Subject: New corded pool robot for the home range

Hello,

We sell pool care products to homeowners and want our own tracked pool cleaning robot: a corded machine that brushes and vacuums the floor and climbs the walls. We plan 40,000 a year, made under contract. To sell in DIY stores it must leave the factory at no more than €140.

Our customers are not technicians. One person lifts the robot out by hand while it is still full of water, so the handhold must take 170 N. They empty it at the pool's edge without tools and without turning it over. It should hold 1 kg of wet debris, at least 2.5 litres, and stop sand from 0.2 mm. Without cable it may weigh 7.5 kg and measure 500 x 450 x 300 mm.

It must drive at 10 m/min or more and turn to any heading, or it misses spots in its two-hour run. With a clean filter, at least 11 m³/h should pass through that filter. Dealers must be able to change the tracks and the brush's wearing surface with a screwdriver.

It runs from our existing poolside supply, 30 V DC and 6 A, which has the only button and the timer. Rated draw is 110 W. The cable is also fixed: 15 m, floating, two-core, 9 mm thick, with an IP68 elbow plug already moulded on. Pools are up to 4 m deep and 35 °C, chlorinated or salted, and the robot is left in the sun. The electrics must be IP68 at that depth, and the standard 12 mm test finger must not reach the impeller.

The maker is an injection moulder with a hand assembly line. His tools have slides but no collapsing or unscrewing cores, and he has no room for parts waiting for glue to cure.

Please send us a concept with your reasoning.

Kind regards,
Product management, pool care

## Design

**What the pool and the customer ask**

The 170 N lift is 64 N of robot (6.5 kg) and about 106 N of water. Set down on its tail, the robot puts 85 N on each rear axle. Under water the tracks must push the brush, climb and turn. Three foam blocks trim the weight there to about 6 N, an estimate to be tested.

**Decisions**

1. **Flood the hull and keep only the electrics dry.** A dry hull would displace at least the 10.8 kg of water just counted. Even at the 7.5 kg limit it would float. So the ABS tub floods, and one sealed box holds three motors and the board. It is 62 x 204 x 84 mm inside, in glass-filled PBT. An O-ring and ten screws close it, since potting would have to cure. At 4 m depth, 0.04 MPa on 62 x 204 mm presses the cover shut with about 500 N.

2. **Give each track its own motor.** One motor on a cross shaft saves a gearmotor, but both tracks then run alike and the heading is left to chance. Two reversing gearmotors turn the robot on the spot, and a gyroscope on the board measures the angle.

3. **Put the last reduction inside the front wheel.** A gearmotor straight on the axle would need a 3 N m gearbox. A 0.7 N m unit suffices with a 14-tooth pinion in a 74-tooth ring moulded into the wheel.
   - Speed: 3,000 / 19 x 14 / 74 = 29.9 rpm. At 36 track pitches of 11 mm, that is 11.8 m/min.
   - Need: the brush takes an estimated 0.5 N m, or 1.1 N m at the right wheel. Climbing takes 6 N x 0.063 m / 2 = 0.2 N m, and turning about as much. That is 1.5 N m against 3 N m rated; the rest is for cable drag and grit.
   - Teeth: the 1 A current limit caps the wheel at 3.3 N m, so the ring's teeth see 3.3 / 0.0555 = 59 N.
   - Bearings: the acetal wheels run wet on 20 mm stub axles moulded with the side plates. 85 N on 20 x 30 mm is 0.14 MPa, so the cost aim rules out ball bearings.

4. **Drive the brush from the right wheel.** A third drive motor would add a shaft seal and a bridge on the board. Instead a 30-tooth gear on the wheel's hub drives the brush through an idler, 2.14 times as fast and in the same sense. The brush is 248 mm long and reaches 0.7 mm below floor level. If it jams, the hub's teeth carry 3.3 / 0.0225 = 147 N. That is 51 MPa at the idler's tooth root, against about 65 MPa for acetal at 23 °C. There is no slip clutch; whether the teeth, bent both ways, bear repeated jams in 35 °C water has to be worked out and tested.

5. **Let the jet help the tracks.** Water enters a 24 x 144 mm slot in the belly, lifts a flap, fills the basket and leaves through its mesh. An axial impeller then drives it through a manifold and a duct in the lid to a spout at the rear. A jet straight up would only press the robot down. A vane turns this one up by an estimated 49°. An estimated 4.1 kg/s at 2.5 m/s gives 10 N: 7 N forward and 8 N onto the surface. On a wall the forward part offsets the weight.

6. **Put the impeller directly on its motor.** The duty is much flow at about 0.1 bar, which suits an axial impeller at 2,800 rpm without gears. It is 64.4 mm across and runs 0.7 mm clear of its ring. Motor heat leaves through an anodised aluminium flange that stands in the flow.

7. **Lift the filter out of the top.** A bag behind a belly door is cheaper, but the robot must be turned over to empty it. The basket has 513 cm² of 180 micron mesh, so 12.7 m³/h passes at 69 mm/s. A sponge under it is squeezed from 8 to 5.9 mm; it seals the inlet and presses the basket's rim against the lid. A key on the tub's floor admits the basket only one way round. Reversed, it stands 11.5 mm high and the lid cannot shut.

8. **Carry the robot by a pocket in the deck.** A hinged handle would add parts and could catch the cable. Six ribs lead from the pocket under the shell's collar, 28 N each if they share evenly. Two screws stop the deck from sliding back and hold its rear down.

**How the pieces are made**

- Shell, deck, lid and wheel caps: moulded ASA, for the sun.
- Tub, side plates, duct, manifold and pump ring: moulded ABS. Slides form the tub's side holes.
- Wheels, gears and latch: moulded acetal. Windows in the wheels' webs let the core form the snap beads, so nothing has to collapse.
- Impeller: glass-filled PP. Basket: PP. Shaft bushes: HDPE.
- Tracks: TPU, moulded as endless loops and parted through their teeth.
- Brush: an extruded PVC core, sawn to length, with two moulded TPE skins hooked into its channels.
- Flaps and sponge seals: die-cut. Floats: foam expanded in shut moulds.
- Motor flange: turned aluminium, hard anodised.

**Bought parts, cable and wires**

- Two 24 V 15 W gearmotors, one 24 V 60 W pump motor, three 8 x 19 x 7 shaft seals, O-rings, panel socket, mesh, A4 screws.
- The cable arrives with its plug on, so it is laid sideways into a slot in the deck, which an insert closes. Inside, toothed jaws bite 0.8 mm into the jacket and take the pull.
- The board's four plugs all differ. The gearmotors' leads lie in loops, so they can be plugged in before the box is shut.

**Assembly and service**

1. Fit the pump motor, socket and board to the cover, and the gearmotors to the box. Plug in, close, and add impeller and ring.
2. Screw the motor unit into the tub; add manifold and floats.
3. Fit the side plates with the brush between them, then gears, wheels, tracks and caps.
4. Screw on the shell from below. Plug in and clamp the cable through the top opening.
5. Hold the deck over the shell, lay the cable with its grommet into the slot and push in the insert. Then lower the deck, slide it forward and screw it down; add basket and lid.

For service, a blade pries off the caps and the track stretches off by hand. The brush skins pull out of the core where it stands.

**Check against the brief**

Three changes asked for below, to the carrying pocket, the controller's power limit and its count of turns, are not yet in the model that follows. They must be made before release.

- Size: met, 436 x 400 x 255 mm against 500 x 450 x 300 mm.
- Mass: met, 6.5 kg against 7.5 kg.
- Lift of 170 N: missed, since the pocket has no undercut. The fingers hook in only once the nose tips up, and a wet hand can lose the robot before that. So the pocket's front wall must get an undercut that holds the fingers while the robot is still level. Its depth, the slide for it in the deck's tool and the six ribs have to be worked out, and the shell's collar stands only about 9 mm ahead of that wall. The hold of so shallow an undercut is to be tested, and so is the pull of 170 N through deck, shell and the four shell screws.
- Emptying without tools or turning over: met, a finger opens the latch and the basket lifts out of the top.
- Debris: met for volume, about 3 litres against 2.5. 1 kg of debris with the water in a full basket makes about 45 N on its handle; the pegs and the floor's clasps are to be tested with that.
- Sand from 0.2 mm: held by the mesh; the joints round the panels are to be tested. An estimated 2 of 14.7 m³/h enters through seams and is not filtered; the sand it carries has to be measured.
- Speed: met, 11.8 m/min against 10.
- Any heading: the two drives allow it; holding a heading by gyroscope against the cable's pull is to be tested. There is no cable swivel, so the cable can wind up; the controller must count the turns and undo them.
- Wall climbing: to be tested.
- Filter flow: to be tested; estimate 12.7 m³/h.
- Rated draw of 110 W: missed, since the controller limits each motor's current but not their total power. With the pump at full power and both tracks at rated torque, 24 V x (3.2 + 0.9 + 0.9) A = 120 W and about 6 W lost in the cable would make 126 W. So above 0.59 A per track the controller must turn the pump down, to keep the three motors and the cable together at 110 W. That would leave the pump 110 - 5 - 43 = 62 W at rated torque; the filter flow at that power is to be tested, and so is climbing, since the jet weakens too.
- Supply: met at rated load, 126 W against 180 W. With all three motors at their current limits, 24 V x 7 A = 168 W and about 13 W lost in the cable (0.35 ohm at 6 A) would make 181 W, just over the supply's 180 W. This case stays open until the same 110 W limit covers it: with both tracks at 1 A it would leave the pump 110 - 5 - 48 = 57 W. Whether it acts fast enough when all three jam at once is to be tested.
- IP68 at 4 m: to be tested.
- 35 °C water: to be tested over the two-hour run. The pump motor runs an estimated 30 K warmer, and the controller stops at 70 °C in the box.
- Test finger: gaps of at most about 10.6 mm before and behind the impeller stop its 12 mm body; how far its tapered tip reaches is to be tested.
- Chlorine, salt and sun: ASA and A4 screws serve this; acetal, nitrile, the anodised motor flange and the latch's 304 spring need a soak test, and the ABS tub and side plates, the tracks and the latch a sun test.
- Dealer service: met for the tracks; changing the brush skins in place is to be tested.
- Maker's limits: met, no collapsing or unscrewing cores and no curing glue.
- €140: not costed; that must be done for 40,000 a year before release. The shared brush drive, moulded axles and gearless pump serve it.

Weak spots still open: no track tensioner, plain axles in sandy water, and a side plate tail that gives an estimated 3 mm under 85 N. Axle wear and track slack need an endurance run in sand, and the tail's stress has to be worked out.

design.py (build123d, millimetres) builds the pieces and their assembly, and ends with product, the parts list, where each made piece names the folder of its shop programs. Its other words: bodies: what moves as one, the first standing still; joins: how the copies of a body hold; joints: a tree, each at 0 in the pose drawn; after: joints that move first; holds_by: the pair that keeps a setting, or hand, or load; stops: copies that meet at the end of a range; couples: gears, screws, belts and cables; rolls: how it runs on the floor; springs: their two ends; cables: drawn only; order: each copy with the way it comes from, and how far; show: about six seconds of the product at work; comes_out: pulls right out; along: threaded on before the wire is fixed; yearly: how many are made in a year; spec: the ratings, loads, sizes and flows of such a product; drives: what moves each axis; tools: tool points with their payload. Part 1 of 3:

FILE: design.py
"""Tracked pool-cleaning robot. x points forward (the brush end), y to the robot's left, z up."""
import functools
import math

from build123d import *


WALL = 2.5
PILOT = {2.9: 2.3, 3.5: 2.8, 4.2: 3.3}  # holes for thread-forming screws
CLEAR = {2.9: 3.2, 3.5: 3.8, 4.2: 4.5}
LEFT, RIGHT = 1, -1
SIDES = (RIGHT, LEFT)

# ---- Running gear. Sizes along an axle are measured from the robot's middle plane.
FRONT, REAR, BRUSH = (146, 68), (-177, 43.5), (171, 38)  # axes, as x and z
WHEEL_R, IDLER_R = 61.5, 37
SPROCKET_TEETH, IDLER_RIDGES, TRACK_TEETH, TRACK_RIBS = 36, 22, 88, 44
TRACK_IN, TRACK_OUT, BAND, RIB_H = 159.5, 194.5, 3, 3.5
TRACK_NIP = 1.4  # the free loop lies this far inside wheel and idler: it is 7 short, and stretches on with 20 N
TOOTH_IN, TOOTH_OUT, TOOTH_H = 180.5, 190.5, 7
DRUM_IN, WEB_IN, WEB_OUT, RING_OUT, CAP_OUT, FLANGE_OUT = 160, 177.5, 180, 191, 198, 200
SPROCKET_BORE_R, IDLER_BORE_R, REAR_CAP_R = 51.5, 27, 39.5
BEAD, BEAD_W, BEAD_WAYS, BEAD_Z, COLLAR_SLOT = 0.6, 12, (30, 150, 270), RING_OUT - 2, 8  # three short beads hold each cap
STUB_D, STUB_IN, STUB_OUT, STUB_PEGS, STUB_PEG_D = 20, 158, 188.5, (-6.5, 6.5), 3
MODULE, BACKLASH, GEAR_IN, GEAR_W = 1.5, 0.3, 169, 8
RING_TEETH, HUB_TEETH, SMALL_TEETH, PINION_WAY = 74, 30, 14, 200
JOURNAL_D, SEAT_IN, BUSH_IN, SEAT_OUT, BUSH_FLANGE = 14, 147, 152, 159, 1.5
BRUSH_R, BRUSH_HUB_R, BRUSH_TABS, BRUSH_PITCH, FINS, FIN_T, SLIT = 38.7, 23, 16, 15.5, 16, 1.2, 1.5  # the floor bends each passing fin by 0.7
BRUSH_HALF, BRUSH_FLOAT = BRUSH_TABS * BRUSH_PITCH / 2, 1.3  # the brush floats this far to each side
PLUG_SHOULDER, PLUG_END_D, PLUG_FLATS = SEAT_IN - BUSH_FLANGE - BRUSH_FLOAT, 12, 9
CORE_R, CORE_WALL, CHANNEL_MOUTH, CHANNEL_HALF, CHANNEL_FLOOR = 20.5, 2, 2.3, 3.6, 15

# ---- Side plates
PLATE_IN, PLATE_WEB, PLATE_OUT, DISC_R = 134, 148.5, 151, 59
PLATE = [(-208, 13, 30), (131, 13, 4), (131, 136, 10), (12, 122, 10), (-4, 95, 12), (-208, 71, 30)]
PLATE_PANEL = [(-88, 45, 3), (36, 66, 20), (80, 48, 3), (80, 98, 3), (-88, 77, 3)]
PLATE_BEAD = [(-152, 17, 6), (84, 17, 6), (84, 33, 6), (-152, 31, 6)]
PLATE_RIB, PLATE_POCKET, POCKET_FLOOR = [(-140, 35), (-87, 43), (-87, 45.5), (-140, 37.5)], [(-130, 40, 3), (-92, 45.5, 3), (-92, 66, 3), (-130, 64, 3)], 146
KEEL_X, PLATE_BOSS_D = -117, 10  # the tub's rear bosses stand on an upright keel
PLATE_SCREWS = [(110, 35), (112, 100), (KEEL_X, 53), (KEEL_X, 72.5)]  # all are driven from outside

# ---- Tub
BELLY, TUB_WALL, TUB_DRAFT = 12, 3, 0.75
TUB_REAR, TUB_FRONT, TUB_HALF, TUB_REAR_R, TUB_FRONT_R = -142, 175, 131.5, 18, 45
VAULT_R, FLUTE_PITCH = 43, 7
VAULT_TOP = BRUSH[1] + VAULT_R
SHELL_POSTS, POST_TOP = [(18, 113), (-113, 108)], 197.5
INLET, NOZZLE_TOP = (-22, 2, -72, 72), 22
INLET_SEAL_Z, INLET_SEAL_T, INLET_SEAL_IN, INLET_SEAL_W = 17.6, 8, 3, 8  # the basket squeezes it by 26%, with 50 N
DRAIN, DRAIN_SCREW_X, DRAIN_SCREW_Y, DRAIN_Y = (-86, -60, -27, 27), -50, 18, 48
DRAIN_SCREWS = [(DRAIN_SCREW_X, side * DRAIN_Y + y) for side in SIDES for y in (-DRAIN_SCREW_Y, DRAIN_SCREW_Y)]
FOAM_AT, FOAM_Z, FOAM_H, SIDE_FOAM_Z = (152, 56), 87, 80, 118
GUIDE_PLAY = 1  # round the basket

# ---- Shell. A row is: rear x, front x, half width, then how square the plan is at the front and at the rear.
ROW_MID, TOP_Z, TOP_SLOPE = 20, 221.5, 0.107
OPENING = (-118, 151, 126, 7, 2.3, 2.2, 5.8)
SKIRT = {178: (-161, 172, 163, 2.9, 3, 3.8, 4.2), 130: (-170, 183, 179, 3.8, 3.7, 3.6, 4.1), 70: (-176, 188, 186, 3.8, 3.7, 3.6, 4.1)}
SKIRT_STEPS = 22
SHOULDER, SHOULDER_W, HAUNCH = [(-103, 156), (-80, 194), (-55, 214), (57, 203), (102, 191), (121, 177), (132, 158)], 9, 3.5
LAND, LEDGE_DOWN, LEDGE_W, COLLAR_DOWN = 5, 3.5, 6, 22
BASKET_WELL = (-98, 60, -99.5, 99.5)  # the gap in the shelf at the foot of the collar
SIDE_STAYS, REAR_STAYS = (-75, -25, 25, 75), (-62, 0, 62)  # ribs behind the tub's rim, along x and along y
STAY_L, STAY_T, STAY_PLAY, STAY_LEAD = 34, 1.1, 0.1, (4, 6)  # the lead-in is so wide and so high
HEM = [(-260, 174), (-128, 171, 60), (12, 124.5, 25), (142, 149, 24), (173.5, 104, 60), (184, 60), (184, -40), (-260, -40)]
NOSE_HEM, NOSE_RISE = 81, 12
HINGE, LID_OPEN, NOTCH_HALF, NOTCH_X, NOTCH_Z = (-125, 232), 110, 48, -120.3, 213.5
HINGE_D, HINGE_L, ARM_Y, BLOCK_Y, BLOCK_T, BLOCK_LEGS = 4, 95, 34, 36.7, 5, -3
BRIDGE = (11, -6)  # from the hinge to the rear lower edge of the bridges that stop the open lid

# ---- Deck and lid. A row of the crown is: x, rise over the rim, half width, height of the spine.
CROWN = [(162, -1.5, 100, 0), (144, 1.5, 100, 0), (126, 5, 116, 0), (108, 9.5, 122, 0), (90, 14.5, 125, 0), (72, 19, 127, 0),
         (54, 22, 127, 0), (36, 22.5, 127, 0), (18, 21, 127, 1.5), (0, 18, 127, 4), (-18, 15.5, 126, 5.5), (-36, 13, 123, 6.5),
         (-54, 11, 120, 8), (-72, 9, 116, 13.5), (-90, 6.5, 108, 17.5), (-108, 3, 96, 15.5), (-126, -1, 90, 10)]
SPINE_HALF, SPINE_FLANK = 43, 15
CROWN_Y = (9, 18, 26, 31, 34, 36.5, 39, 41.5, 44, 46.5, 49, 52, 56, 62, 72, 86, 104, 122, 140)
SEAM_X, TONGUE_X, SHELF_Z, DECK_REAR, POCKET_Z = 52.5, 72.5, 210, 33, 177
DECK_SCREW, DECK_SCREW_Z, DECK_BOSS_Z, GROMMET_AT, GROMMET_Z, CABLE_D = (42, 109), 207, 192.5, (80, 107), 215, 9
GROMMET_D, INSERT_HALF, INSERT_TAB_Z = 22, 12.5, 207.6
LIFT_RIBS, LIFT_REACH = (12, 36, 60), 5  # they lead from the carrying pocket under the shell's collar
LID_RIB_X = 35.2
SPOUT, MOUTH, MOUTH_Z = (-112, -88, -29, 29), (27, 52, -46, 46), 205.4
SILL_Z, LIP_Z, CHEEK_T, RAMP_X = 236, 253.7, 2.1, -91.5  # behind the crest the spout is open down to its sill
VANE, VANE_T = [(-90, 240), (-97.3, 243.7), (-102.8, 251)], 1.8  # it turns the jet up, which presses the tracks down
MOUTH_SEAL_T, MOUTH_SEAL_OUT, MOUTH_SEAL_IN, MANIFOLD_TOP = 4, 1.5, 2, 202.6  # the duct squeezes it by 30%
LID_SCREWS, LID_BOSS_Z = [(-9, 60), (-62, 60)], 219.5
TRAY, TRAY_Z = (-97, 25, -98, 98), 210.3
DUCT_Z, DUCT_WALL, DUCT_SCREW, DUCT_BOSS_Z, LATCH_SHELF_Z = 213, 2, (60.5, 19.5), 223.3, 213.3
LATCH, LATCH_D, LATCH_OPEN, HOOK_Y, SPRING_X = (71, 226), 4, 20, 38, 60
SPRING_D, SPRING_WIRE, SPRING_COILS, SPRING_FREE = 7, 0.8, 5, 15
SPRING_FITTED, CATCH = LATCH[1] - WALL / 2 - LATCH_SHELF_Z, SHELF_Z - WALL - 0.3 - LATCH[1]

# ---- Basket, about its own upright axis
BASKET_X, BASKET_L, BASKET_W, BASKET_Z = -36, 60, 96, 23.5  # half length, half width, underside
CAGE_Z, RIM_Z, RIM_TOP, CHIMNEY_Z, CORNER_R = 26.5, 194, TRAY_Z, 50, 10
CAGE_POST = (BASKET_L - CORNER_R, BASKET_W - CORNER_R)
PANEL_T, PANEL_IN, PANEL_Z, PANEL_TOP, MESH_T = 3, 6, 29, RIM_Z - 0.2, 0.3  # PANEL_IN: the inner face, from the basket's outline
FIN_IN, FIN_REACH, FIN_TOP, FIN_DRAFT = (2.6, 6.8), 13, RIM_Z - 3.3, 0.5  # a fin on each post covers the panel's edge
HANDLE_Z, HANDLE_REACH, HANDLE_W, HANDLE_PEG, HANDLE_RESTS = RIM_Z + 2.3, 79, 19, 4.5, (-25, 25)
PEG_END, PEG_BARB_X, PEG_BARB_R = 57.5, 56, 3.4  # a barb on each peg keeps the loaded handle from drawing it out of the rim
FLAP_T, FLAP_SCREW = 1.5, (4, 40)
KEY_X, KEY_T, KEY_W, KEY_TOP, KEY_PLAY = -8.5, 2.6, 12, 35, 3  # a key in the tub lets the basket in only with its inlet over the nozzle
SPIGOT_D, SPIGOT_H = 6, 1.3  # a flap's screws seat on these, and squeeze the rubber by 13%

# ---- Motor unit, about the pump's axis
UNIT_AT, UNIT_TILT = (74.5, 108.5), 10
BOX_U, BOX_Y, BOX_DEPTH, BOX_WALL, FLANGE_W, FLANGE_T = 31, 102, 84, 3.2, 15, 4.2
COVER_SCREWS = [(u, y) for u in (-41.5, 41.5) for y in (-96, -48, 0, 48, 96)]
BOX_MOUNTS = [(-20, -22), (-14, -66)]
SHAFT_D, SHAFT_FLAT, SEAL_D, SEAL_T, SEAL_PASS, DRIVE_SEAL_Y, PUMP_SEAL_Z = 8, 3, 19, 7, 12.2, 112, 13
GEARMOTOR_U, GEARMOTOR_SCREWS, LUG_T = 7, [(-21, -92), (-21, -80)], 3
CAN_D, CAN_TOP, PILOT_D = 52, -4, 16
SINK_D, SINK_COLLAR, SINK_GROOVE, SINK_GROOVE_D, SINK_CORD = 40, 7, (2, 4.7), 36.8, 2  # the pump motor's wetted flange, with an O-ring 36 x 2
PUMP_EAR_Y, RING_LEG_Y, RING_FOOT_Z, RING_TOP_Z, RING_BORE = 33, 46, 15, 50, 66
RING_WALL, RING_LIP_Z, RING_LIP = 3.5, 26, (3, 5)  # the lip is rounded so far across and along the bore
IMPELLER_R, IMPELLER_Z, HUB_R, HUB_TOP, BLADES, BLADE_SWEEP, BLADE_Z = 32.2, 30, 6.8, 48, 3, 108, 37.5
BLADE_ROOT, BLADE_TIP = (33, 72, 3.4), (34, 50.5, 1.5)  # pitch at the leading and at the trailing edge, and thickness along the axis
BLADE_SHAPE = (0.45, 0.85, 1, 1, 0.9, 0.7, 0.45)  # shares of that thickness, from edge to edge
GRILLE_Z, GRILLE_PITCH, THROAT_L = 74, 12, 17
BOARD_L, BOARD_W, BOARD_T, BOARD_R, BOARD_AT, BOARD_HOLES = 57, 70, 1.6, 2, (0, 64.5, -14), [(u, y) for u in (-23.5, 23.5) for y in (-30.5, 30.5)]
PLUG_AT, PLUG_WAY, PLUG_REACH, PLUG_AXIS_Z, SOCKET_FLAT = (0, -74), 30, 20, 27, 7
CLAMP_AT, CLAMP_Z, CLAMP_PITCH, CLAMP_T, CLAMP_BITE, CLAMP_TEETH = (24, 68), 15, 23, 3, 0.8, (-6.5, 0, 6.5)
COVER_RIB_Z = 9.2

# ---- Cable float
FLOAT_L, FLOAT_D, FLOAT_WALL, FLOAT_SCREW = 120, 66, 2, (42, 11)
FLOAT_AT, FLOAT_WAY = (350, 310, 205), (0.78, 0.38, -0.5)
CABLE_WAY = [((*GROMMET_AT, GROMMET_Z), (0, 0.3, 0.95)), ((108, 149, 270), (0.62, 0.62, 0.48)), ((178, 210, 280), (0.8, 0.57, -0.2)), ((240, 250, 259), (0.81, 0.48, -0.33))]


# ---------------------------------------------------------------- Shapes that many pieces use
def tan(degrees):
    return math.tan(math.radians(degrees))


def polar(r, degrees, about=(0, 0)):
    return about[0] + r * math.cos(math.radians(degrees)), about[1] + r * math.sin(math.radians(degrees))


def bearing(a, b):
    """The direction from a to b, in degrees."""
    return math.degrees(math.atan2(b[1] - a[1], b[0] - a[0]))


def rect(x0, x1, y0, y1, r=0):
    return [(x0, y0, r), (x1, y0, r), (x1, y1, r), (x0, y1, r)]


def centred(a, b, r=0):
    return rect(-a, a, -b, b, r)


def mirrored(half):
    """Corners on both sides of y = 0 from those of one side."""
    return half + [(x, -y, *r) for x, y, *r in reversed(half) if y]


def hexagon(across_flats):
    return [polar(across_flats / math.sqrt(3), 60 * k) for k in range(6)]


def outline(corners, inset=0, z=0):
    """A closed line through corners (x, y, radius), moved in by inset."""
    if sum(a[0] * b[1] - b[0] * a[1] for a, b in zip(corners, corners[1:] + corners[:1])) < 0:
        corners = corners[::-1]
    points, ends = [Vector(c[0], c[1], z) for c in corners], []
    for k, p in enumerate(points):
        a, b = (p - points[k - 1]).normalized(), (points[(k + 1) % len(points)] - p).normalized()
        turn = math.atan2(a.cross(b).Z, a.dot(b))
        p = p + Vector(0, 0, 1).cross(a + b) * (inset / (1 + a.dot(b)))
        r = max(corners[k][2] - math.copysign(1, turn) * inset, 0.3) if any(corners[k][2:]) else 0
        reach = r * math.tan(abs(turn) / 2)
        ends.append((p - a * reach, p + (b - a).normalized() * r * (1 / math.cos(turn / 2) - 1), p + b * reach, r))
    edges = []
    for here, after in zip(ends, ends[1:] + ends[:1]):
        edges += [Edge.make_three_point_arc(*here[:3])] if here[3] else []
        edges.append(Edge.make_line(here[2], after[0]))
    return Wire(edges)


def pad(corners, z0, z1, draft=1, inset=0):
    """The outline at z0, carried to z1 and narrowing by the draft on the way (a negative draft widens it)."""
    if not draft:
        return Solid.extrude(Face(outline(corners, inset, z0)), (0, 0, z1 - z0))
    return Solid.make_loft([outline(corners, inset, z0), outline(corners, inset + abs(z1 - z0) * tan(draft), z1)], ruled=True)


def across(corners, y0, y1, inset=0):
    """An outline in x and z, carried from y0 to y1."""
    return Solid.extrude(Face(Plane.XZ.offset(-y0) * outline(corners, inset)), (0, y1 - y0, 0))


def rod(d, a, b, draft=0):
    """A round boss or hole of diameter d at a, narrowing by the draft toward b."""
    way = Vector(b) - Vector(a)
    plane = Plane(a, z_dir=way)
    return Solid.make_cone(d / 2, d / 2 - way.length * tan(draft), way.length, plane) if draft else Solid.make_cylinder(d / 2, way.length, plane)


def post(d, at, z0, z1, draft=0):
    return rod(d, (*at, z0), (*at, z1), draft)


def pilot(screw_size, at, mouth, end):
    """The cored hole for a thread-forming screw."""
    return post(PILOT[screw_size] + 0.1, at, mouth, end, 0.55)


def turned(profile, at=(0, 0)):
    """A profile of (radius, z) turned about an upright axis."""
    return Solid.revolve(Face(Wire.make_polygon([(at[0] + r, at[1], z) for r, z in profile])), 360, Axis((*at, 0), (0, 0, 1)))


def swollen(profile, grow):
    """The profile of a core, made wider and longer."""
    return [(r + grow * (r > 0), z + grow) for r, z in profile]


def flatted(d, flat, z0, z1, draft=0):
    """A round with one flat, toward +x."""
    return post(d, (0, 0), z0, z1, draft) & pad(rect(-d, flat, -d, d), z0, z1, draft)


def two_flats(d, flats, z0, z1, draft=0):
    return post(d, (0, 0), z0, z1, draft) & pad(centred(flats / 2, d), z0, z1, draft)


def pairs(points):
    return [(x, side * y) for x, y in points for side in SIDES]


def cut(*tools):
    add(list(tools), mode=Mode.SUBTRACT)


def keep(tool):
    add(tool, mode=Mode.INTERSECT)


def gear(teeth, z, tip=0.95, root=1.25, thin=BACKLASH / 2):
    """An involute gear's face, 20 degrees, with a tooth on +x; tip and root in modules."""
    pitch = MODULE * teeth / 2
    base, top, foot = pitch * math.cos(math.radians(20)), pitch + tip * MODULE, pitch - root * MODULE
    involute = lambda r: math.degrees(math.sqrt((r / base) ** 2 - 1) - math.acos(base / r))
    half = lambda r: math.degrees((math.pi * MODULE / 2 - thin) / 2 / pitch) + involute(pitch) - involute(max(r, base))
    start, edges = max(foot, base), []
    for k in range(teeth):
        at = lambda r, side, n=k: (*polar(r, 360 * n / teeth + side * half(r)), z)
        for side in (-1, 1):
            edges.append(Edge.make_three_point_arc(at(start, side), at((start + top) / 2, side), at(top, side)))
            edges += [Edge.make_line(at(foot, side), at(start, side))] if foot < start else []
        edges += [Edge.make_line(at(top, -1), at(top, 1)), Edge.make_line(at(foot, 1), at(foot, -1, k + 1))]
    return Face(Wire.combine(edges)[0])


def meshed(turn, teeth, way, other):
    """How far a gear of `other` teeth is turned to mesh with one that stands at `turn`; it lies in the direction `way`."""
    return way + 180 + 180 / other - (turn - way) * teeth / other


# The brush's idler gear meshes with the hub gear and with the brush gear.
HUB_REACH, BRUSH_REACH = MODULE * (HUB_TEETH + SMALL_TEETH) / 2, math.dist(FRONT, BRUSH)
BRUSH_IDLER = polar(HUB_REACH, bearing(FRONT, BRUSH) - math.degrees(math.acos(
    (HUB_REACH ** 2 + BRUSH_REACH ** 2 - (MODULE * SMALL_TEETH) ** 2) / (2 * HUB_REACH * BRUSH_REACH))), FRONT)
PINION = polar(MODULE * (RING_TEETH - SMALL_TEETH) / 2, PINION_WAY, FRONT)
BRUSH_IDLER_TURN = meshed(0, HUB_TEETH, bearing(FRONT, BRUSH_IDLER), SMALL_TEETH)
BRUSH_TURN = meshed(BRUSH_IDLER_TURN, SMALL_TEETH, bearing(BRUSH_IDLER, BRUSH), SMALL_TEETH)
TRACK_AT = (FRONT[0] - TRACK_NIP, FRONT[1])
TRACK_TURN = 2 * bearing(REAR, TRACK_AT)  # the left track is the right one turned over
WHEEL_TURNS = {RIGHT: 0, LEFT: TRACK_TURN - 3 * 360 / SPROCKET_TEETH}
PINION_TURNS = {side: PINION_WAY + (turn - PINION_WAY) * RING_TEETH / SMALL_TEETH for side, turn in WHEEL_TURNS.items()}

UNIT = Location((UNIT_AT[0], 0, UNIT_AT[1]), (0, -UNIT_TILT, 0))


def in_unit(x, z):
    p = (UNIT.inverse() * Location((x, 0, z))).position
    return p.X, p.Z


def from_unit(u, y, w):
    return tuple((UNIT * Location((u, y, w))).position)


DRIVE_U, DRIVE_W = in_unit(*PINION)
LUG_Z = DRIVE_W - LUG_T / 2
MOUNTS = [from_unit(u, 0, w)[::2] for u, w in BOX_MOUNTS]


def tub_side(z):
    """The outside of the tub's side wall at that height."""
    return TUB_HALF + (z - BELLY) * tan(TUB_DRAFT)


# ---------------------------------------------------------------- The skin
def rim_z(x):
    return TOP_Z - TOP_SLOPE * x


def rim_x(y):
    """The front of the top opening."""
    _, front, half, p, q, *_ = OPENING
    return ROW_MID + (front - ROW_MID) * (1 - abs(y / half) ** q) ** (1 / p)


def ease(t):
    t = min(max(t, 0), 1)
    return t * t * (3 - 2 * t)


def plan(row, inset, height, count):
    """Points round the body, moved in by inset; height gives z from x."""
    x0, x1, half, *powers = row
    points = []
    for k in range(count):
        c, s = polar(1, 180 + 360 * k / count)
        (p, q), length = (powers[:2], x1 - ROW_MID) if c > 0 else (powers[2:], ROW_MID - x0)
        low, high = 0.9, 1.5
        for _ in range(40):
            m = (low + high) / 2
            low, high = (low, m) if abs(m * c) ** p + abs(m * s) ** q > 1 else (m, high)
        points.append(Vector(ROW_MID + length * m * c, half * m * s))
    points = [p + Vector(0, 0, 1).cross(points[(k + 1) % count] - points[k - 1]).normalized() * inset for k, p in enumerate(points)]
    return [Vector(p.X, p.Y, height(p.X)) for p in points]


def ring(points, arcs=1):
    """A closed, smooth line through the points, in so many arcs."""
    line = Edge.make_spline(points, periodic=True, parameters=list(range(len(points) + 1)))
    joint = lambda k: Vector(line.geom_adaptor().Value(len(points) * k / arcs)) if 0 < k < arcs else k // arcs
    return Wire([line] if arcs == 1 else [line.trim(joint(k), joint(k + 1)) for k in range(arcs)])


def haunch(x, z):
    """How far the flank swells under its shoulder line."""
    inside = [((z - a[1]) * (b[0] - a[0]) - (x - a[0]) * (b[1] - a[1])) / -math.hypot(b[0] - a[0], 2 * (b[1] - a[1])) for a, b in zip(SHOULDER, SHOULDER[1:])]
    return HAUNCH * ease(min(inside) / SHOULDER_W + 0.5) * ease((z - 125) / 70)


@functools.cache
def skirt(depth=0):
    """The shell's outer body, or what lies deeper than depth under its surface."""
    rows = [plan(OPENING, 0.55 * depth - LAND, lambda x: rim_z(x) - depth, 72)]
    rows += [plan(row, depth * lean, lambda x, z=z: z - depth, 72) for (z, row), lean in zip(SKIRT.items(), (0.65, 0.85, 0.95))]

    def on_rib(rib, share):
        """The point of an upright rib that lies that share of the way from the rim's plane to the foot."""
        x = rib[0][0]
        for _ in range(10):
            z = (1 - share) * (rim_z(x) - depth) + share * rib[-1][2]
            weights = [math.prod((z - b[2]) / (a[2] - b[2]) for b in rib if b is not a) for a in rib]
            x, y = (sum(a[k] * weight for a, weight in zip(rib, weights)) for k in (0, 1))
        return x, y + math.copysign(haunch(x, z + depth), y), z

    ribs = [[tuple(point) for point in rib] for rib in zip(*rows)]
    body = Solid.make_loft([ring([on_rib(rib, (k - 0.5) / SKIRT_STEPS) for rib in ribs]) for k in range(-2, SKIRT_STEPS + 1)])
    return body - across([(x, rim_z(x) + rise) for x, rise in ((-260, -depth), (260, -depth), (260, 60), (-260, 60))], -260, 260)


@functools.cache
def opening(inset, start, end, draft=1):
    """The top opening, moved in by inset, from start to end over the sloping rim, narrowing by the draft."""
    ends = ((inset, start), (inset + abs(end - start) * tan(draft), end))
    return Solid.make_loft([ring(plan(OPENING, less, lambda x: rim_z(x) + rise, 56), 14) for less, rise in ends], ruled=True)


@functools.cache
def crown(depth=0):
    """All that lies under the top of deck and lid, deeper than depth."""
    sections, spots = [], [*(-y for y in reversed(CROWN_Y)), 0, *CROWN_Y]
    for x, rise, half, spine in CROWN:
        points = []
        for y in spots:
            flank = ease((SPINE_HALF - 0.45 * depth - abs(y)) / SPINE_FLANK + 0.5)
            points.append((x, y, rim_z(x) + rise * (1 - (y / half) ** 2) + spine * flank - depth))
        foot = [points[-1], (x, 140, 150), (x, -140, 150), points[0]]
        sections.append(Wire([Edge.make_spline(points, parameters=spots), *map(Edge.make_line, foot, foot[1:])]))
    return Solid.make_loft(sections)


def hem(rise=0):
    """What is cut away under the skirt: along the sides, and across the nose."""
    points = [(150, y, NOSE_HEM + NOSE_RISE * abs(y / 137) ** 3 + rise) for y in range(-150, 151, 30)]
    foot = [points[-1], (150, 150, -40), (150, -150, -40), points[0]]
    nose = Face(Wire([Edge.make_spline(points), *map(Edge.make_line, foot, foot[1:])]))
    return across(HEM, -260, 260, -rise), Solid.extrude(nose, (110, 0, 0))


def hinge_notch(grow=0):
    """The notch in the shell's back, and the gap in the rim ahead of it."""
    deep, gap = (pad(rect(-150, x, -NOTCH_HALF, NOTCH_HALF), NOTCH_Z - grow, 245, -1, -grow) for x in (NOTCH_X, -110))
    return deep, gap - across([(x, rim_z(x) - down) for x, down in ((-160, 60), (-100, 60), (-100, LEDGE_DOWN + grow), (-160, LEDGE_DOWN + grow))], -60, 60)


def tail_troughs(grow=0):
    """The troughs in which the tails of the lid's arms swing; they end at the bridges."""
    x = HINGE[0] + BRIDGE[0] + 0.3
    side_view = across([(NOTCH_X - 1, NOTCH_Z), (NOTCH_X, NOTCH_Z), (x, NOTCH_Z + 3.8), (x, 240), (NOTCH_X - 1, 240)], -50, 50)
    return [pad(rect(NOTCH_X - 2, x + 1, y - 2.5, y + 2.5), NOTCH_Z - 2, 236, -0.6, -grow) & Pos(0, 0, -grow) * side_view for y in (-ARM_Y, ARM_Y)]


def tail_windows():
    """Through these the tails meet the bridges from below."""
    x, z = HINGE[0] + BRIDGE[0], HINGE[1] + BRIDGE[1]
    return [pad(rect(rear, x + 6, y - 2.5, y + 2.5), z, POST_TOP - 2, -0.6) & pad(centred(200, 50), 190, top, 0)
            for y in (-ARM_Y, ARM_Y) for rear, top in ((x, z), (x - 1.5, NOTCH_Z - 1.5))]


def under_collar(rise=0):
    """What lies under the collar's foot, which is level behind and follows the rim in front."""
    knee = (TOP_Z - COLLAR_DOWN - POST_TOP) / TOP_SLOPE
    return across([(-260, 100), (-260, POST_TOP + rise), (knee, POST_TOP + rise), (260, rim_z(260) - COLLAR_DOWN + rise), (260, 100)], -260, 260)


def rim_stays():
    """Ribs from the collar that locate the tub's rim, and hold it out against the skirt when the pump sucks."""
    (wide, high), side_y = STAY_LEAD, tub_side(POST_TOP) - TUB_WALL - STAY_PLAY
    lead_in = across([(-2 * wide, POST_TOP - high), (wide, POST_TOP - high), (wide, POST_TOP + 2 * high)], -3, 3)
    stay = pad(rect(-STAY_L, 0, -STAY_T / 2, STAY_T / 2), POST_TOP, 240, -0.55) - lead_in
    spots = [(x, side * side_y, 90 * side) for x in SIDE_STAYS for side in SIDES] + [(TUB_REAR + TUB_HALF - side_y, y, 180) for y in REAR_STAYS]
    return [(Location((x, y, 0), (0, 0, way)) * stay) & skirt(WALL / 2) for x, y, way in spots]


def make_shell():
    with BuildPart() as shell:
        add(skirt())
        cut(skirt(WALL))
        # the ledge that carries deck and lid, the collar under it, and the box of the hinge notch
        add(opening(-WALL + 0.2, -1, -LEDGE_DOWN - WALL))
        add(opening(LEDGE_W - WALL, -LEDGE_DOWN - 1, -40, 0.7) - under_collar())
        add(pad(rect(-150, NOTCH_X + WALL, -NOTCH_HALF - WALL, NOTCH_HALF + WALL), NOTCH_Z - WALL, 245, -1) & skirt(WALL / 2))
        ties = [(NOTCH_X + 1, ARM_Y, 5, NOTCH_Z - 1.5), (-139, BLOCK_Y + BLOCK_T + 2.3, 1.1, NOTCH_Z - 7)]
        add([pad(rect(x, -112.8, side * y - half, side * y + half), 228.8, z, 0.75) & skirt(WALL / 2) for x, y, half, z in ties for side in SIDES])
        add(rim_stays())
        cut(opening(0, -LEDGE_DOWN, 5, -1))
        cut(opening(LEDGE_W - 0.1, 5, -45, 0.7))
        # the shelf round the basket
        add(opening(LEDGE_W - WALL / 2, -LEDGE_DOWN, -40, 0.7) & pad(rect(-130, DECK_SCREW[0], -130, 130), POST_TOP, POST_TOP + WALL, 0))
        cut(pad(rect(*BASKET_WELL, CORNER_R + 4), POST_TOP - 1, POST_TOP + WALL, 0))
        add([pad(rect(-113.3, -109.6, y - 9, y + 9), POST_TOP + 1, 229.7, 0.6) for y in (-ARM_Y, ARM_Y)])
        for tool in (*hinge_notch(), *tail_troughs(), *tail_windows()):
            cut(tool)
        legs = HINGE[0] + BLOCK_LEGS
        cut(*(pad(rect(legs + way * 1.4, legs + way * 4.6, side * (BLOCK_Y - 0.2), side * (BLOCK_Y + BLOCK_T + 0.2)), NOTCH_Z + 0.1, NOTCH_Z - 5, 0) for side in SIDES for way in SIDES))
        for part in hem():
            cut(part)
        # bosses for the tub's posts and for the deck
        for (x, y), bottom, top in ((SHELL_POSTS[0], POST_TOP, SHELF_Z), (DECK_SCREW, DECK_BOSS_Z, DECK_SCREW_Z - WALL)):
            for side in SIDES:
                add([post(8, (x, side * y), POST_TOP, z, 1) for z in (bottom, top) if z != POST_TOP] + [pad(rect(x - 1.2, x + 1.2, side * y, side * 121), POST_TOP, top)])
                cut(pilot(3.5, (x, side * y), top, bottom))
        for at in pairs(SHELL_POSTS[1:]):
            add(post(7, at, POST_TOP, 230, -0.6) & skirt(WALL / 2))
            cut(pilot(3.5, at, POST_TOP, 230) & skirt(WALL - 0.5))
    return shell.part


def deck_well(grow=0):
    """The sunken part of the deck, under the lid's front edge, its tongue and the latch."""
    half = [(15, 135), (SEAM_X, 135), (SEAM_X, 57, 8), (TONGUE_X, 46.5, 12), (118, 44)]
    return pad(mirrored(half), SHELF_Z - grow, 245, -1, -grow)


def deck_pocket(grow=0):
    """The pocket by which the robot is carried."""
    half = [(110, 0, 110), (95, 46, 60), (89, 81, 6), (122, 81, 12), (137, 0, 330)]
    return pad(mirrored(half), POCKET_Z - grow, 232, -5, -grow)


def grommet_seat(grow=0):
    return post(31.5 + 2 * grow, GROMMET_AT, GROMMET_Z - grow, GROMMET_Z + 15, -5)


def cable_slot(grow=0):
    """The cable is laid in from the deck's edge, with its plug on."""
    x, y = GROMMET_AT
    return pad(rect(x - INSERT_HALF, x + INSERT_HALF, y, 140), INSERT_TAB_Z - 5, 230, 0.6, -grow)


@functools.cache
def deck_skin():
    """The crown with its rim and the grommet's seat, which deck and insert share."""
    with BuildPart(mode=Mode.PRIVATE) as skin:
        add(opening(0.5, -LEDGE_DOWN, 40) & crown())
        cut(opening(0.5 + WALL, -LEDGE_DOWN - 5, 40) & crown(WALL))
        keep(pad(rect(SEAM_X - 1, 160, -140, 140), 150, 260, 0))
        add(post(31, GROMMET_AT, GROMMET_Z - WALL, GROMMET_Z))
        add(grommet_seat(1.5) & crown(WALL / 2) & opening(2, -10, 40))
        cut(grommet_seat())
    return skin.part


def collar_gaps(grow=0):
    """The jaws of the lifting ribs, which the shell's collar enters."""
    gaps = []
    for y in (side * y for y in LIFT_RIBS for side in SIDES):
        x = rim_x(y) - LEDGE_W - 1
        low, high = rim_z(x + WALL) - COLLAR_DOWN - 0.2, rim_z(x) - LEDGE_DOWN + 0.2
        gaps.append(across([(x, low), (x + 60, low - 60 * TOP_SLOPE), (x + 60, high + 1), (x, high)], y - 2, y + 2, -grow))
    return gaps


def hook_slots(grow=0):
    """Blind wells for the latch's hooks; their barbs catch under the rear edge."""
    return [pad(rect(LATCH[0] + 3.2, LATCH[0] + 17 + grow, y - 3.4 - grow, y + 3.4 + grow), SHELF_Z - 8.7 - grow, SHELF_Z + 1, -0.6) for y in (-HOOK_Y, HOOK_Y)]


def make_deck():
    x, y = GROMMET_AT
    with BuildPart() as deck:
        add(deck_skin())
        # the shelf under the lid reaches the shell's collar, and the wall before it the rim
        add(deck_well(WALL) & pad(rect(DECK_REAR, 125, -140, 140), 150, 250, 0) & (opening(LEDGE_W + 0.2, 0, -14) + opening(1.5, -LEDGE_DOWN, 40)) & crown(WALL / 2))
        add(deck_pocket(WALL) & crown(WALL / 2))
        # six ribs carry the robot from the pocket's front wall
        for at in (side * at for at in LIFT_RIBS for side in SIDES):
            front = rim_x(at) - LEDGE_W + LIFT_REACH - 0.5
            add(pad(rect(120, front, at - 1.2, at + 1.2), 210, POCKET_Z - WALL, 0.55) & crown(WALL / 2))
        cut(deck_well(), deck_pocket())
        top = max((face for face in deck.faces().filter_by(GeomType.BSPLINE) if face.normal_at().Z > 0.5), key=lambda face: face.area)
        fillet([edge for edge in top.edges() if abs((edge @ 0.5).X - SEAM_X) < 1.3 or SEAM_X < (edge @ 0.5).X < 140 and abs((edge @ 0.5).Y) < 90], 2)
        cut(*collar_gaps())
        add(pad(rect(x - INSERT_HALF - 2, x + INSERT_HALF + 2, y + 4, y + 11.5), INSERT_TAB_Z + 0.2, GROMMET_Z - 1, -0.6) & crown(WALL / 2))
        cut(post(GROMMET_D, GROMMET_AT, 205, 230), cable_slot(), pad(rect(20, MOUTH[1] + 1.5, MOUTH[2] - 2, MOUTH[3] + 2, 10), 200, SHELF_Z + 1, 0))
        add(pad(rect(MOUTH[1] + 6, LATCH[0] + 3, -24, 24, 2), SHELF_Z - 1, SHELF_Z + 0.7, 20))
        add([post(12.4, at, SHELF_Z - 1, DECK_SCREW_Z - WALL, 1) for at in pairs([DECK_SCREW])])
        cut(*(post(8, at, SHELF_Z, DECK_SCREW_Z, 1) for at in pairs([DECK_SCREW])), *(post(CLEAR[3.5], at, 200, 215) for at in pairs([DECK_SCREW])))
        add([pad(rect(LATCH[0] + 3.3, LATCH[0] + 19.2, at - 5.6, at + 5.6), SHELF_Z - 1, SHELF_Z - 10.7, 0.6) for at in (-HOOK_Y, HOOK_Y)])
        cut(*hook_slots())
    return deck.part


def make_deck_insert():
    """It slides into the cable's slot behind the grommet; its tabs hold it down, and the shell's rim shuts it in."""
    x, y = GROMMET_AT
    with BuildPart() as insert:
        add(deck_skin() & cable_slot(-0.1))
        for side in SIDES:
            add(pad(rect(x + side * (INSERT_HALF - 2), x + side * INSERT_HALF, y + 7.5, y + 11.3), INSERT_TAB_Z - 1, GROMMET_Z - 1, -0.6) & cable_slot(-0.1) & crown(WALL / 2))
            add(pad(rect(x + side * (INSERT_HALF - 2), x + side * (INSERT_HALF + 2), y + 7.5, y + 11.3), INSERT_TAB_Z - 2, INSERT_TAB_Z, 0))
        cut(post(GROMMET_D, GROMMET_AT, GROMMET_Z - WALL, 230), post(GROMMET_D + 3.2, GROMMET_AT, GROMMET_Z - 5, GROMMET_Z - WALL))
        cut(pad(rect(x - 20, x + 20, y, y + 7), GROMMET_Z - 5, GROMMET_Z - WALL, 0))
    return insert.part


def arm_gaps():
    return [pad(rect(-125, -112, y - 2.65, y + 2.65), 220, HINGE[1] + 13.2, 0.6) for y in (-ARM_Y, ARM_Y)]


def nozzle(grow=0):
    """The step at the end of the duct's walls, in which the spout's cheeks stand."""
    return across([(-150, SILL_Z), (SPOUT[1], SILL_Z), (SPOUT[1] + 3, 285), (-150, 285)], -80, 80, -grow)


def spout():
    """The opening in the lid's top and in its rear wall."""
    return pad(rect(-130, *SPOUT[1:]), SILL_Z, 270, -0.6)


def under_vane():
    """The bevel under the spout's lip, and the room under the vane, where the cheeks' draft is reversed."""
    (nose_x, nose_z), middle, (tail_x, tail_z), r = *VANE, VANE_T / 2
    front = SPOUT[1] + 14
    side = [(front, LIP_Z - 6), (SPOUT[1], LIP_Z), (nose_x + r, nose_z), middle, (tail_x - r, tail_z), (tail_x - r - 1.2, SILL_Z - 1), (front, SILL_Z - 1)]
    return across(side, -40, 40) & pad(centred(150, SPOUT[3] + 0.3), 256, SILL_Z - 2, -0.6)


def make_lid_skin():
    edge = mirrored([(-130, 135), (SEAM_X - 0.7, 135), (SEAM_X - 0.7, 56.5, 8), (TONGUE_X, 45.5, 1)])
    with BuildPart() as skin:
        add(opening(0.7, -LEDGE_DOWN, 40) & crown())
        cut(opening(0.7 + WALL, -LEDGE_DOWN - 5, 40) & crown(WALL))
        keep(pad(edge, 200, 270, 0))
        # the spout, with a cheek on each side and the vane between them
        add(pad(rect(-116, -80, SPOUT[2] - CHEEK_T, SPOUT[3] + CHEEK_T), 256, SILL_Z, 0.6) & nozzle(-0.2) & crown(WALL / 2))
        cut(spout(), under_vane())
        with BuildSketch(Plane.XZ):
            SlotArc(Edge.make_three_point_arc(*VANE), VANE_T)
        extrude(amount=SPOUT[3] + CHEEK_T / 2, both=True)
        # notches for the hinge arms; bosses; pads over the latch's pivots and its tail
        cut(*arm_gaps())
        under = [post(7, at, LID_BOSS_Z, 250, -1) for at in pairs(LID_SCREWS)] + [post(6, at, DUCT_BOSS_Z, 250, -1) for at in pairs([DUCT_SCREW])]
        under += [pad(rect(LATCH[0] - 2, LATCH[0] + 0.8, y - 2, y + 2), LATCH[1] + LATCH_D / 2 + 0.2, 240, -1) for y in (-29, 29)]
        under.append(pad(rect(SPRING_X - 0.8, SPRING_X + 0.8, -8, 8), LATCH[1] + WALL / 2, 245, -1))
        add([feature & crown(WALL / 2) for feature in under])
        # a rib from each side of the duct to the rim stands on the deck, and shuts the pump's suction off from the latch's well
        ribs = [pad(rect(LID_RIB_X - 0.7, LID_RIB_X + 0.7, side * (MOUTH[3] + 0.9), side * 130), SHELF_Z + 0.15, 245, -0.55) & crown(WALL / 2) for side in SIDES]
        add([rib & (opening(LEDGE_W + 0.3, 0, -14) + opening(1.7, -LEDGE_DOWN, 40)) for rib in ribs])
        cut(*(pilot(3.5, at, LID_BOSS_Z, 245) & crown(WALL - 0.2) for at in pairs(LID_SCREWS)))
        cut(*(pilot(2.9, at, DUCT_BOSS_Z, DUCT_BOSS_Z + 10) for at in pairs([DUCT_SCREW])))
    return skin.part


def duct_body(inset=0, bottom=MOUTH_Z):
    """The duct's outside, or its passage: up from the mouth, aft under the spine, and up to the spout."""
    half = [(SPOUT[0] - 1.5, 30.5, 2.5), (-45, 30.5, 60), (10, MOUTH[3], 40), (MOUTH[1], MOUTH[3], 10)]
    under = [(MOUTH[0] + 0.3, 190), (MOUTH[0] - 0.2, DUCT_Z, 6), (RAMP_X, DUCT_Z, 30), (RAMP_X - 35, DUCT_Z + 35), (RAMP_X - 35, 190)]
    return pad(mirrored(half), bottom, 260, -0.75, inset) - across(under, -60, 60, -inset)


def mouth_front(inset):
    """The outline of the duct's mouth ahead of the lid's rib, moved in by inset."""
    return mirrored([(LID_RIB_X + 1.3, MOUTH[3] - inset), (MOUTH[1] - inset, MOUTH[3] - inset, 10 - inset)])


def make_duct():
    seat = LATCH_SHELF_Z
    with BuildPart() as duct:
        add(duct_body())
        # the flange round the mouth covers the gap in the deck
        add([pad(mouth_front(-1), seat - 1, 240, 0.75), pad(mouth_front(-4.5), SHELF_Z + 0.2, seat - 0.6, 0)])
        cut(duct_body(DUCT_WALL, MOUTH_Z - 1.4), nozzle())
        keep(crown(WALL + 0.15))
        # the shelf that carries the latch: seats, screw wells, spring peg and stop
        add(pad(rect(MOUTH[1] - 1, LATCH[0] + 5, -33, 33), seat - 2.3, seat, 0))
        add([pad(rect(LATCH[0] - 4.5, LATCH[0] + 4.5, y - 1.8, y + 1.8), seat - 1, LATCH[1] + 1) for y in (-29, 29)])
        cut(across([(LATCH[0] + side * (LATCH_D / 2 + 0.15), z, r) for side, z, r in ((-1, 230, 0), (-1, LATCH[1] - 2.15, 2.1), (1, LATCH[1] - 2.15, 2.1), (1, 230, 0))], -34, 34))
        add([post(10.5, at, seat - 1, DUCT_BOSS_Z, 1) for at in pairs([DUCT_SCREW])])
        cut(*(post(7, at, seat - 3, DUCT_BOSS_Z - 2, 1) for at in pairs([DUCT_SCREW])), *(post(CLEAR[2.9], at, seat, DUCT_BOSS_Z) for at in pairs([DUCT_SCREW])))
        add(post(4.5, (SPRING_X, 0), seat - 1, seat + 2.5, 3))
        stop_x, stop_z = polar(math.hypot(15, WALL / 2), 180 + math.degrees(math.atan(WALL / 2 / 15)) + LATCH_OPEN, LATCH)
        add([pad(rect(stop_x - 1.5, stop_x + 1, y - 1, y + 1), seat - 1, stop_z) for y in (-7.5, 7.5)])
    return duct.part


def tray_body(inset=0):
    return pad(rect(*TRAY, 20), TRAY_Z + inset, 260, -2, inset)


def on_hinge(x, z, r=0):
    return HINGE[0] + x, HINGE[1] + z, r


def when_shut(x, z):
    """Where a point lies with the lid shut, from its offset from the hinge with the lid open."""
    return polar(math.hypot(x, z), bearing((0, 0), (x, z)) - LID_OPEN, HINGE)


def arm_top():
    """The upper edge of a hinge arm, from its tail to the tray."""
    x, z = when_shut(BRIDGE[0] + 2.5, BRIDGE[1] - 5.6)
    return [(x, z + 1, 0), on_hinge(-3.8, 4, 8), on_hinge(9, 12.3), on_hinge(13, 13), (TRAY[0] - 3, 253, 0)]


def hinge_arm():
    """It passes over the shell's bridge and curves round it; the tail meets the bridge from below when the lid is open."""
    (x, z, _), r = arm_top()[0], BRIDGE[0] - 0.6
    belly = [polar(r, -8, HINGE), *((*polar(r / math.cos(math.radians(27.5)), a, HINGE), r - 0.2) for a in (-35.5, -90.5)), polar(r, -118, HINGE)]
    tail = [when_shut(r, BRIDGE[1]), when_shut(BRIDGE[0] + 3, BRIDGE[1]), (x, z - 1)]
    return [*arm_top(), (-90, 253), (-90, TRAY_Z + 3), (TRAY[0] + 0.5, TRAY_Z + 3), on_hinge(17.5, -1.4), *belly, *tail]

def make_lid_panel():
    with BuildPart() as panel:
        add(tray_body())
        add([across(hinge_arm(), y - 3, y + 3) & pad(rect(-145, TRAY[0] + 1, y - 2.3, y + 2.3), 254, TRAY_Z, 0.55) for y in (-ARM_Y, ARM_Y)])
        cut(tray_body(2.2))
        # ribs lead the arms' load to the rear screws
        x, y = LID_SCREWS[1]
        gusset = across([(TRAY[0] - 0.2, TRAY_Z + 1), (x + 1, TRAY_Z + 1), (x + 1, LID_BOSS_Z + 3), (TRAY[0] - 0.2, 246)], -y, y)
        for side in SIDES:
            add([gusset & pad(rect(-110, -50, side * ARM_Y - 1.5, side * ARM_Y + 1.5), TRAY_Z, 250, 0.6), pad(rect(x - 1.5, x + 0.8, side * ARM_Y, side * y), TRAY_Z + 1, LID_BOSS_Z - 0.5)])
        keep(crown(WALL + 0.3) + pad(rect(-150, -120, -50, 50), 200, 260, 0))
        cut(duct_body(-0.2))
        add([post(13, at, TRAY_Z + 1, LID_BOSS_Z, 2) for at in pairs(LID_SCREWS)])
        cut(*(post(9, at, TRAY_Z - 1, LID_BOSS_Z - WALL, 2) for at in pairs(LID_SCREWS)), *(post(CLEAR[3.5], at, TRAY_Z, LID_BOSS_Z) for at in pairs(LID_SCREWS)))
        # the barrel between the arms is open on top
        add(across([on_hinge(x, z, r) for x, z, r in ((-4.2, 0.5, 0), (-4.1, -4.2, 4), (4.1, -4.2, 4), (4.2, 0.5, 0))], -ARM_Y, ARM_Y))
        cut(across([on_hinge(x, z, r) for x, z, r in ((-2.4, 1, 0), (-2.3, -2.3, 2.2), (2.3, -2.3, 2.2), (2.4, 1, 0))], 2.5 - ARM_Y, ARM_Y - 2.5))
        cut(rod(HINGE_D + 0.25, (HINGE[0], -BLOCK_Y, HINGE[1]), (HINGE[0], BLOCK_Y, HINGE[1])))
        # the skew fin that folds the basket's handle as the lid shuts, and its gusset
        fins = [pad([(-75, 21), (-76.8, 18.6), (-28.8, -15.4), (-27, -13)], TRAY_Z + 1, TRAY_Z - 36, 0.75), pad([(-57, 7.2), (-55, 5.7), (-43, 22), (-45, 23.5)], TRAY_Z + 1, TRAY_Z - 30, 0.75)]
        slope = across([(-85, TRAY_Z - 18), (-58, TRAY_Z - 28, 8), (-26, TRAY_Z - 3), (-26, TRAY_Z - 50), (-85, TRAY_Z - 50)], -30, 30)
        add([fin - slope for fin in fins])
    return panel.part


def make_latch():
    """About its pivot."""
    paddle = Plane((3.7, 0, 5), z_dir=(tan(18), 0, 1), x_dir=(1, 0, -tan(18)))
    with BuildPart() as latch:
        with BuildSketch(paddle):
            add(Face(outline([(0.9, -45, 1), (23, -43.5, 5), (23, 43.5, 5), (0.9, 45, 1)])))
        extrude(amount=-3)
        chamfer(latch.faces().sort_by(Axis(paddle.origin, paddle.z_dir))[-1].edges(), 0.6)
        add(pad(rect(3.55, 6.4, -26, 26), -WALL / 2, 2.2, 0))
        add(pad(mirrored([(-15, 13), (-2, 13, 2), (-2, 26), (5, 26)]), -WALL / 2, WALL / 2, 0))
        add(rod(LATCH_D, (0, -32, 0), (0, 32, 0)))
        add(post(4.5, (SPRING_X - LATCH[0], 0), 0, -WALL / 2 - 2, 3))
        # hooks: the barb catches under the deck, and its ramp lets the lid be pushed shut
        for y in (-HOOK_Y, HOOK_Y):
            hook = across([(3.62, 2.2), (3.38, CATCH), (1.2, CATCH), (1.2, CATCH - 0.8), (4.6, CATCH - 5), (6.8, CATCH - 5), (7.4, 2)], y - 4, y + 4)
            add(hook & pad(rect(-5, 15, y - 3, y + 3), 3, CATCH - 6, 0.75))
    return latch.part


def make_latch_spring():
    with BuildPart() as spring:
        add(post(SPRING_D, (0, 0), 0, SPRING_FITTED))
        cut(post(SPRING_D - 2 * SPRING_WIRE, (0, 0), 0, SPRING_FITTED))
    return spring.part


def make_hinge_block():
    """About the hinge's axis; its two legs snap through the floor of the shell's notch."""
    seat, catch = NOTCH_Z - HINGE[1], NOTCH_Z - WALL - 0.1 - HINGE[1]
    leg = [(7, seat), (4.5, seat), (4.5, catch), (5.2, catch), (5.2, catch - 0.6), (4, catch - 3), (2.5, catch - 3), (2.3, seat + 7, 1)]
    legs = [(BLOCK_LEGS + x, z, *r) for x, z, *r in leg + [(-x, z, *r) for x, z, *r in reversed(leg)]]
    with BuildPart() as block:
        add([pad([(4, 4.1, 3.9), *legs, (-8.5, -4, 6), (-3, 4.1, 4)], 0, z, 0) for z in (-BLOCK_T / 2, BLOCK_T / 2)])
        cut(post(HINGE_D + 0.25, (0, 0), -BLOCK_T / 2, BLOCK_T / 2))
    return block.part


def make_grommet():
    """It is slit on one side, and opens round the cable."""
    r, neck = CABLE_D / 2, GROMMET_D / 2
    with BuildPart() as grommet:
        add(turned([(neck - 3, -5.5), (neck + 0.3, -5.5), (neck + 1.5, -3.3), (neck + 1.5, -WALL), (neck, -WALL), (neck, 0), (15.5, 0), (15.5, 1.6), (14.5, 2.4), (r + 1.5, 3), (r + 0.2, 0.5), (r + 0.2, -0.5)]))
        cut(pad(rect(-0.5, 0.5, 0, 20), -6, 4, 0))
    return grommet.part


# ---------------------------------------------------------------- Chassis
def tub_body(inset=0):
    """The tub's outside, or its room; the vault over the brush is cut out of it."""
    corners = [(TUB_REAR, -TUB_HALF, TUB_REAR_R), (TUB_FRONT, -TUB_HALF, TUB_FRONT_R), (TUB_FRONT, TUB_HALF, TUB_FRONT_R), (TUB_REAR, TUB_HALF, TUB_REAR_R)]
    body = pad(corners, BELLY + inset, 240, -TUB_DRAFT, inset * (1 - tan(TUB_DRAFT)))
    body = body.fillet(5 - inset, body.faces().sort_by(Axis.Z)[0].edges())
    vault = [(BRUSH[0] - VAULT_R - 0.8, 0), (BRUSH[0] - VAULT_R + 0.6, VAULT_TOP, VAULT_R), (220, VAULT_TOP), (220, 0)]
    return body - across(vault, -150, 150, -inset)


def under_shell(depth):
    """What lies under the shell's skirt, which the tub's rim follows."""
    return skirt(depth) + pad(centred(260, 260), -40, 120, 0)


def flutes():
    """The upright grooves that rib the rear of the tub and its front."""
    spots = [((x, TUB_HALF), 90, 0, 165) for x in range(-2, TUB_REAR + TUB_REAR_R, -FLUTE_PITCH)]
    spots += [(polar(TUB_REAR_R, a, (TUB_REAR + TUB_REAR_R, TUB_HALF - TUB_REAR_R)), a, 0, 176) for a in range(101, 180, 22)]
    spots += [((TUB_REAR, (k + 0.5) * FLUTE_PITCH), 180, 0, 182) for k in range(16)]
    spots += [((TUB_FRONT, (k + 0.5) * FLUTE_PITCH), 0, 70, 110) for k in range(12)]
    spots += [(polar(TUB_FRONT_R, a, (TUB_FRONT - TUB_FRONT_R, TUB_HALF - TUB_FRONT_R)), a, 70, 100) for a in range(2, 50, 9)]
    grooves = []
    for (x, y), way, z0, z1 in spots:
        for side in SIDES:
            place = Location((x, side * y, 0), (0, 0, side * way))
            vee = lambda z, deep: Wire.make_polygon([((z - BELLY) * tan(TUB_DRAFT) + a, b, z) for a, b in ((-deep, 0), (0.5, -deep - 0.5), (0.5, deep + 0.5))])
            grooves.append(Solid.make_loft([place * vee(z0, 1.8), place * vee(z1, 1.2)], ruled=True))
    return grooves


def tub_side_holes():
    """Holes through a side wall, as (x, z, diameter)."""
    return [(*at, CLEAR[4.2]) for at in MOUNTS] + [(*PINION, JOURNAL_D + 0.6)]


def boss_end(at):
    """Where the tub's boss for a side plate ends; one of them stands in the plate's pocket."""
    return PLATE_WEB - 1.5 * (at == PLATE_SCREWS[2])


def foam_core(grow=0):
    return swollen([(0, 60), (4.4, 60), (3, FOAM_Z + FOAM_H - 17), (0, FOAM_Z + FOAM_H - 17)], grow)


def tub_wells():
    """The hollows of the posts, open to the underside."""
    return [post(8.5, at, POST_TOP - WALL, 0, -2) for at in pairs(SHELL_POSTS)] + [turned(foam_core(), at) for at in pairs([FOAM_AT])]


def shell_post(at, grow=0):
    return post(13.5 + 2 * grow, at, POST_TOP, BELLY + TUB_WALL - 1, -2)


def make_tub():
    floor = BELLY + TUB_WALL
    with BuildPart() as tub:
        add(tub_body())
        cut(tub_body(TUB_WALL))
        keep(under_shell(WALL + 0.1))  # the shell's screws draw its skirt down onto this rim
        cut(*flutes())
        # hollow posts for the shell's screws and for the front float
        add([shell_post(at) for at in pairs(SHELL_POSTS)])
        add([turned([(0, 70), (8.3, 70), (8, FOAM_Z), (6.4, FOAM_Z), (4.8, FOAM_Z + FOAM_H), (0, FOAM_Z + FOAM_H)], at) & tub_body(1) for at in pairs([FOAM_AT])])
        cut(*tub_wells())
        cut(*(post(CLEAR[3.5], at, POST_TOP - 4, POST_TOP) for at in pairs(SHELL_POSTS)), *(pilot(4.2, at, FOAM_Z + FOAM_H, FOAM_Z + FOAM_H - 15) for at in pairs([FOAM_AT])))
        # inlet nozzle with the seat of its seal, and drain openings
        add([pad(rect(*INLET, 6), floor - 1, NOZZLE_TOP, 1, -WALL - 0.2), pad(rect(*INLET, 6), floor - 1, INLET_SEAL_Z, 20, -INLET_SEAL_IN - INLET_SEAL_W - 1.5)])
        cut(pad(rect(*INLET, 6), NOZZLE_TOP + 1, BELLY - 1, -1))
        cut(pad(rect(*INLET, 6), BELLY - 1, BELLY + 2, 20, -INLET_SEAL_IN - INLET_SEAL_W))
        for side in SIDES:
            cut(*(pad(rect(DRAIN[0], DRAIN[1], side * DRAIN_Y + y, side * DRAIN_Y + y + 11, 2), BELLY - 1, floor + 1, 0) for y in range(DRAIN[2], DRAIN[3], 14)))
        add([post(7.5, at, floor - 1, NOZZLE_TOP, 1) for at in DRAIN_SCREWS])
        add([post(SPIGOT_D, at, BELLY, BELLY - SPIGOT_H) for at in DRAIN_SCREWS])
        cut(*(pilot(3.5, at, BELLY - SPIGOT_H, NOZZLE_TOP - 1.2) for at in DRAIN_SCREWS))
        # ribs that guide the basket, its key, and cradles for the motor unit
        guide = pad(rect(0, 12, -1.3, 1.3), floor - 1, 40, 0.75) - across([(-1, 30), (6, 42), (-1, 42)], -3, 3)
        spots = [(BASKET_X + way * (BASKET_L + GUIDE_PLAY), y, 90 - 90 * way) for way in SIDES for y in (-55, 55)] + [(BASKET_X, side * (BASKET_W + GUIDE_PLAY), 90 * side) for side in SIDES]
        add([Location((x, y, 0), (0, 0, way)) * guide for x, y, way in spots])
        add(Pos(BASKET_X + KEY_X, 0) * pad(centred(KEY_T / 2, KEY_W / 2), floor - 1, KEY_TOP, 0.75))
        add([pad(rect(75, 112, y - 1.2, y + 1.2), floor - 1, 32) - UNIT * pad(centred(60, 120), -BOX_DEPTH - BOX_WALL, 0, 0) for y in (-70, 70)])
        # bosses for the side plates with the keel of the rear ones, and the holes through the side walls
        for side in SIDES:
            add([rod(PLATE_BOSS_D, (x, side * boss_end((x, z)), z), (x, side * (tub_side(z) - 2.2), z), -1) for x, z in PLATE_SCREWS])
            keel = Wire.make_polygon([(KEEL_X - 1.5, side * y, z) for y, z in ((TUB_HALF - 2, 19), (TUB_HALF + 1, 19), (TUB_HALF + 10, 30), (TUB_HALF + 10, 72), (TUB_HALF - 1.5, 72))])
            add(Solid.extrude(Face(keel), (3, 0, 0)) & Plane.XZ.offset(-side * (TUB_HALF - 2)) * pad(rect(KEEL_X - 1.4, KEEL_X + 1.4, 10, 80), 0, -side * 14))
            cut(*(rod(PILOT[4.2] + 0.1, (x, side * boss_end((x, z)), z), (x, side * (boss_end((x, z)) - 14.5), z), 0.55) for x, z in PLATE_SCREWS))
            cut(*(rod(d, (x, side * 121, z), (x, side * 140, z)) for x, z, d in tub_side_holes()))
    return tub.part


INLET_SEAL = [rect(INLET[0] - out, INLET[1] + out, INLET[2] - out, INLET[3] + out, 6 + out) for out in (INLET_SEAL_IN + INLET_SEAL_W, INLET_SEAL_IN)]


def sponge_ring(outlines, thickness):
    """Closed-cell EPDM sponge with an adhesive back, at its free thickness."""
    with BuildPart() as seal:
        add(pad(outlines[0], 0, thickness, 0))
        cut(pad(outlines[1], 0, thickness, 0))
    return seal.part


def make_inlet_seal():
    """It seals the basket on the nozzle, and presses the basket's rim up against the lid."""
    return sponge_ring(INLET_SEAL, INLET_SEAL_T)


FROM_INSIDE = Location((0, 0, SEAT_IN + SEAT_OUT), (180, 0, 0))  # the brush's bushes have their flanges toward the brush


def bush_key(r, play=0):
    """The key under a bush's flange, which keeps it from turning in a seat of that radius."""
    return pad(rect(r - 1, r + 1.1 + play, -1.2 - play, 1.2 + play), SEAT_OUT, SEAT_OUT - 2.5 - play, 0)


def plate_hollows(geared, grow=0):
    """The cores of the stub axles and of the idler gear's pin."""
    boss = [(4.2 - grow, STUB_OUT - WALL + grow), (4 - grow, STUB_OUT - 15 + grow), (0, STUB_OUT - 15 + grow)]
    stub = swollen([(0, 120), (11.8, 120), (11.4, STUB_IN - WALL), (7.6, STUB_IN - WALL), (7.3, STUB_OUT - WALL)], grow) + boss
    pin = [(0, 120), (5.5, 120), (4.9, GEAR_IN - 3), (2.3, GEAR_IN - 3), (2.1, GEAR_IN + GEAR_W - 2.5), (0, GEAR_IN + GEAR_W - 2.5)]
    return [turned(stub, at) for at in (FRONT, REAR)] + [turned(swollen(pin, grow), BRUSH_IDLER)] * geared
